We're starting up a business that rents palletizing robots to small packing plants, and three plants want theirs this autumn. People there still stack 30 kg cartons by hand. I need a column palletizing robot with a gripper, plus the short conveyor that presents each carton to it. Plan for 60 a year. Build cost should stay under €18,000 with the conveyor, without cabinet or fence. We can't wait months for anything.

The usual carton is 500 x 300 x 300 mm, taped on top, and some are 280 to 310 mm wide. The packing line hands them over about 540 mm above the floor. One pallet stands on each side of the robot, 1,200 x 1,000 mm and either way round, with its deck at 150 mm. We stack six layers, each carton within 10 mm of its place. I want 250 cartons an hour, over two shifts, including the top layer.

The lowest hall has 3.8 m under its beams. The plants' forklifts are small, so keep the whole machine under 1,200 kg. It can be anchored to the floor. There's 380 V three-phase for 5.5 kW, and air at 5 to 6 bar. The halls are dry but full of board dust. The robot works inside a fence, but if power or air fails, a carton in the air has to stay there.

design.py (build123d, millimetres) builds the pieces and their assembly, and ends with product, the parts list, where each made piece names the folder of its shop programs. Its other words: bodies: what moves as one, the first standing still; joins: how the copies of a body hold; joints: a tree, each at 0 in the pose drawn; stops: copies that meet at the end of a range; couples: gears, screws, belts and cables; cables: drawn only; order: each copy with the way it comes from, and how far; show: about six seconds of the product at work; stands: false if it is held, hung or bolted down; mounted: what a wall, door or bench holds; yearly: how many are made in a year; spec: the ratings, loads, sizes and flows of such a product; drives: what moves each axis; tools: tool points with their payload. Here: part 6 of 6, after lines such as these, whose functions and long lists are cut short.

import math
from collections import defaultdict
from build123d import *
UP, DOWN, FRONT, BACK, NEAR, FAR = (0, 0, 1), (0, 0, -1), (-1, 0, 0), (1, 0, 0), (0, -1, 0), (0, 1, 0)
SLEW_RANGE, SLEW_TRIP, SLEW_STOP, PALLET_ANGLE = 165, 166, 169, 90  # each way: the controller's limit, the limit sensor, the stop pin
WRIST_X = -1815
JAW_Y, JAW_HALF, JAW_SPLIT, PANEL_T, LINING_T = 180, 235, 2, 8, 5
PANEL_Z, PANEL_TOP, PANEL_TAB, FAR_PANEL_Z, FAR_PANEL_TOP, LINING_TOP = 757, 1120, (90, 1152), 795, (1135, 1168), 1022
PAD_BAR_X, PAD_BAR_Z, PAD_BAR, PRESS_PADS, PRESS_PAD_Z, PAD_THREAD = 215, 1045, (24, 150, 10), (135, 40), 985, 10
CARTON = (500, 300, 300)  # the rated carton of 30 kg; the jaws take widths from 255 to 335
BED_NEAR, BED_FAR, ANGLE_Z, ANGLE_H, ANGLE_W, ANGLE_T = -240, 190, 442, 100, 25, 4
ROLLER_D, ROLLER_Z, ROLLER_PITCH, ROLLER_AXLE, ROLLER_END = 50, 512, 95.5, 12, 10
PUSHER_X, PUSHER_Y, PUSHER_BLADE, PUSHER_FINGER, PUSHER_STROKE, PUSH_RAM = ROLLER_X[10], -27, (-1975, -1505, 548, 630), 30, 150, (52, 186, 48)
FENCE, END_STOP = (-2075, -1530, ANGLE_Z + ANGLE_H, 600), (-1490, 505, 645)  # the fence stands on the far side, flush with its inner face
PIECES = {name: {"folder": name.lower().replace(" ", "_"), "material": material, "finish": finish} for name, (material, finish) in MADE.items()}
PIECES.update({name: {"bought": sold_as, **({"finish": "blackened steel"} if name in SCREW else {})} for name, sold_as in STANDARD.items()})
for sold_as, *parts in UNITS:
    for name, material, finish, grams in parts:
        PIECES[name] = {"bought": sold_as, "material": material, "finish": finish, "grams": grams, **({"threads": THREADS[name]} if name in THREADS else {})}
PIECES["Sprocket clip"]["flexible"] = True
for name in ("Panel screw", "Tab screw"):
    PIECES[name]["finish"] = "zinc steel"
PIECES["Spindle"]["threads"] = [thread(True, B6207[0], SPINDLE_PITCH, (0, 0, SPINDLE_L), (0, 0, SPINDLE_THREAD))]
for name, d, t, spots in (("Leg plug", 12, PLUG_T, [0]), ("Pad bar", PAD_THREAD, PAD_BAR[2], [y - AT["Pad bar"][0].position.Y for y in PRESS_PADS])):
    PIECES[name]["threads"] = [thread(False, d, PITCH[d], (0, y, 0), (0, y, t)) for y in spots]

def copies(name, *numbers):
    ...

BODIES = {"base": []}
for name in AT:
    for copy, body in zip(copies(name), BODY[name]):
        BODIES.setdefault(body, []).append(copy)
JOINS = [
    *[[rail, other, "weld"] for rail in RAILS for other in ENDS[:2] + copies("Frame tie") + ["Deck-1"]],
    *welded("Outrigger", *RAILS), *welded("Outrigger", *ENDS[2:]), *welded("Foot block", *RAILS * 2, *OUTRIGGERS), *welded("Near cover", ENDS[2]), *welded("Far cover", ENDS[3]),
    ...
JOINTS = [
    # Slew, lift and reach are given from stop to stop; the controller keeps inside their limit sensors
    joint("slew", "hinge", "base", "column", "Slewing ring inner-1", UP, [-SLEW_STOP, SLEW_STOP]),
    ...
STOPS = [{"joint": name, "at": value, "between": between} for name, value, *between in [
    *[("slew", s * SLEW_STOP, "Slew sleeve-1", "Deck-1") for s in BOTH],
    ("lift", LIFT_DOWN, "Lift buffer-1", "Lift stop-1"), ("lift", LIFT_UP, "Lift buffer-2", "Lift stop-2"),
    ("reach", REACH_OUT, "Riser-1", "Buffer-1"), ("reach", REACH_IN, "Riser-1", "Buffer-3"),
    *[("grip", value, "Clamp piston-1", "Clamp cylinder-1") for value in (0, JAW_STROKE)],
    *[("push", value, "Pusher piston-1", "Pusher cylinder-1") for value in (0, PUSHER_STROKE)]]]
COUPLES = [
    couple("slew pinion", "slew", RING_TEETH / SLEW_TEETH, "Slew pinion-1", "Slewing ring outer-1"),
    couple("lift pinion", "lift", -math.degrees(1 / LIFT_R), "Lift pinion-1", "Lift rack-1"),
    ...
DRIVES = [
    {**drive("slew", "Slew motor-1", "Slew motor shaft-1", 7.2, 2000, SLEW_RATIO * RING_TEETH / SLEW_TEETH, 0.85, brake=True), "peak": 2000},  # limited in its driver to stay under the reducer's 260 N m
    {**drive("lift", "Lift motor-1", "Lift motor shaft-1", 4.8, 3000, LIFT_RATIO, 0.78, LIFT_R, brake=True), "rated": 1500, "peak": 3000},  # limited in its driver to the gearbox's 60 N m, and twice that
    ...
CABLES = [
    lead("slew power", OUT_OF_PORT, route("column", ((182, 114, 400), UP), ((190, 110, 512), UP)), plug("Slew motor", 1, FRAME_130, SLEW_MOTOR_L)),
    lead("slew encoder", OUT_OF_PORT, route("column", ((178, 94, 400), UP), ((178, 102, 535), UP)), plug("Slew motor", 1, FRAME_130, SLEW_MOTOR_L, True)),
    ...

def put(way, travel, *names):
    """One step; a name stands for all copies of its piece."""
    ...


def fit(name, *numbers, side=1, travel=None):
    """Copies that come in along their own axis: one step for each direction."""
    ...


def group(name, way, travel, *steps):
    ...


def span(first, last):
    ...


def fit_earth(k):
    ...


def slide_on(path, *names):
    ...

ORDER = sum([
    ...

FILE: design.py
    put(NEAR, 70, "Infeed cover", "Pick cover"), fit("Cover screw"), fit("Post shim"), fit("Post"), fit("Post washer"), fit("Post screw"),
    *[slide_on([(0, y, 0), (0, 0, -100), (-40, 0, 0), (0, math.copysign(150, -y), 0)], *copies("Post nut", *numbers)) for y, numbers in ((22, (1, 2, 3, 4, 11, 12)), (-22, span(5, 8)), (60, (9, 10)))],
    fit("Guide rod", travel=100), fit("Side guide"), fit("Wear strip"), fit("Guide rod screw"), fit("Star knob"),
    fit("Photo eye"), fit("Sensor nut", 8, 9, travel=12), fit("Trunking"), fit("Trunking screw"), fit("Conveyor box"), fit("Conveyor box screw"), fit_earth(5),
    *[group(f"foot {k}", DOWN, 60, put(UP, 30, f"Levelling foot-{k}"), put(UP, 60, f"Levelling nut-{k}")) for k in span(1, 4)],
], [])


# The rated carton lies against end stop and fence. The fixed jaw comes down well clear of its near side, the pads just over its top, and the arm closes that gap as the jaw shuts.
OPENING, PICK_X, PICK_FACE, PICK_GAP = 2 * (JAW_Y - LINING_T), END_STOP[0] - CARTON[0] / 2, BED_FAR - ANGLE_T - CARTON[1], 20
PICK_LIFT = ROLLER_Z + ROLLER_D / 2 + CARTON[2] + 8 - PRESS_PAD_Z


def over_carton(gap):
    slew = round(math.degrees(math.atan((PICK_FACE - gap + OPENING / 2) / PICK_X)), 1)
    return {"slew": slew, "wrist": -slew, "reach": PICK_X - WRIST_X}


product = {
    "name": "Four-axis column palletizer with carton clamp and pick conveyor",
    "yearly": 60,
    "pieces": PIECES,
    "bodies": BODIES,
    "joins": JOINS,
    "joints": JOINTS,
    "stops": STOPS,
    "couples": COUPLES,
    "drives": DRIVES,
    "tools": [{"on": "Clamp plate-1", "at": [WRIST_X, 0, (PANEL_Z + LINING_TOP) / 2], "payload_kg": 30}],
    "cables": CABLES,
    "order": ORDER,
    "show": [
        {"move": {"pulley": 360, "push": PUSHER_STROKE}, "seconds": 0.6},
        {"move": {"push": PUSHER_Y - PICK_FACE, **over_carton(PICK_GAP)}, "seconds": 0.4},
        {"move": {"push": PUSHER_STROKE}, "seconds": 0.3},
        {"move": {"lift": PICK_LIFT}, "seconds": 0.4},
        {"move": {"grip": OPENING - CARTON[1], **over_carton(0)}, "seconds": 0.3},
        {"move": {"lift": 820}, "seconds": 1.6},
        {"move": {"slew": PALLET_ANGLE, "wrist": -PALLET_ANGLE, "reach": 820}, "seconds": 1.4},
        {"move": {"lift": 0}, "seconds": 1.4},
        {"move": {"grip": 0}, "seconds": 0.3},
    ],
    "stands": False,
    "mounted": copies("Foot plate") + copies("Levelling foot"),  # each takes a floor anchor, the conveyor's through their lugs
    "spec": {"grams": 1035000, "volts": 380, "watts": 5500},
}
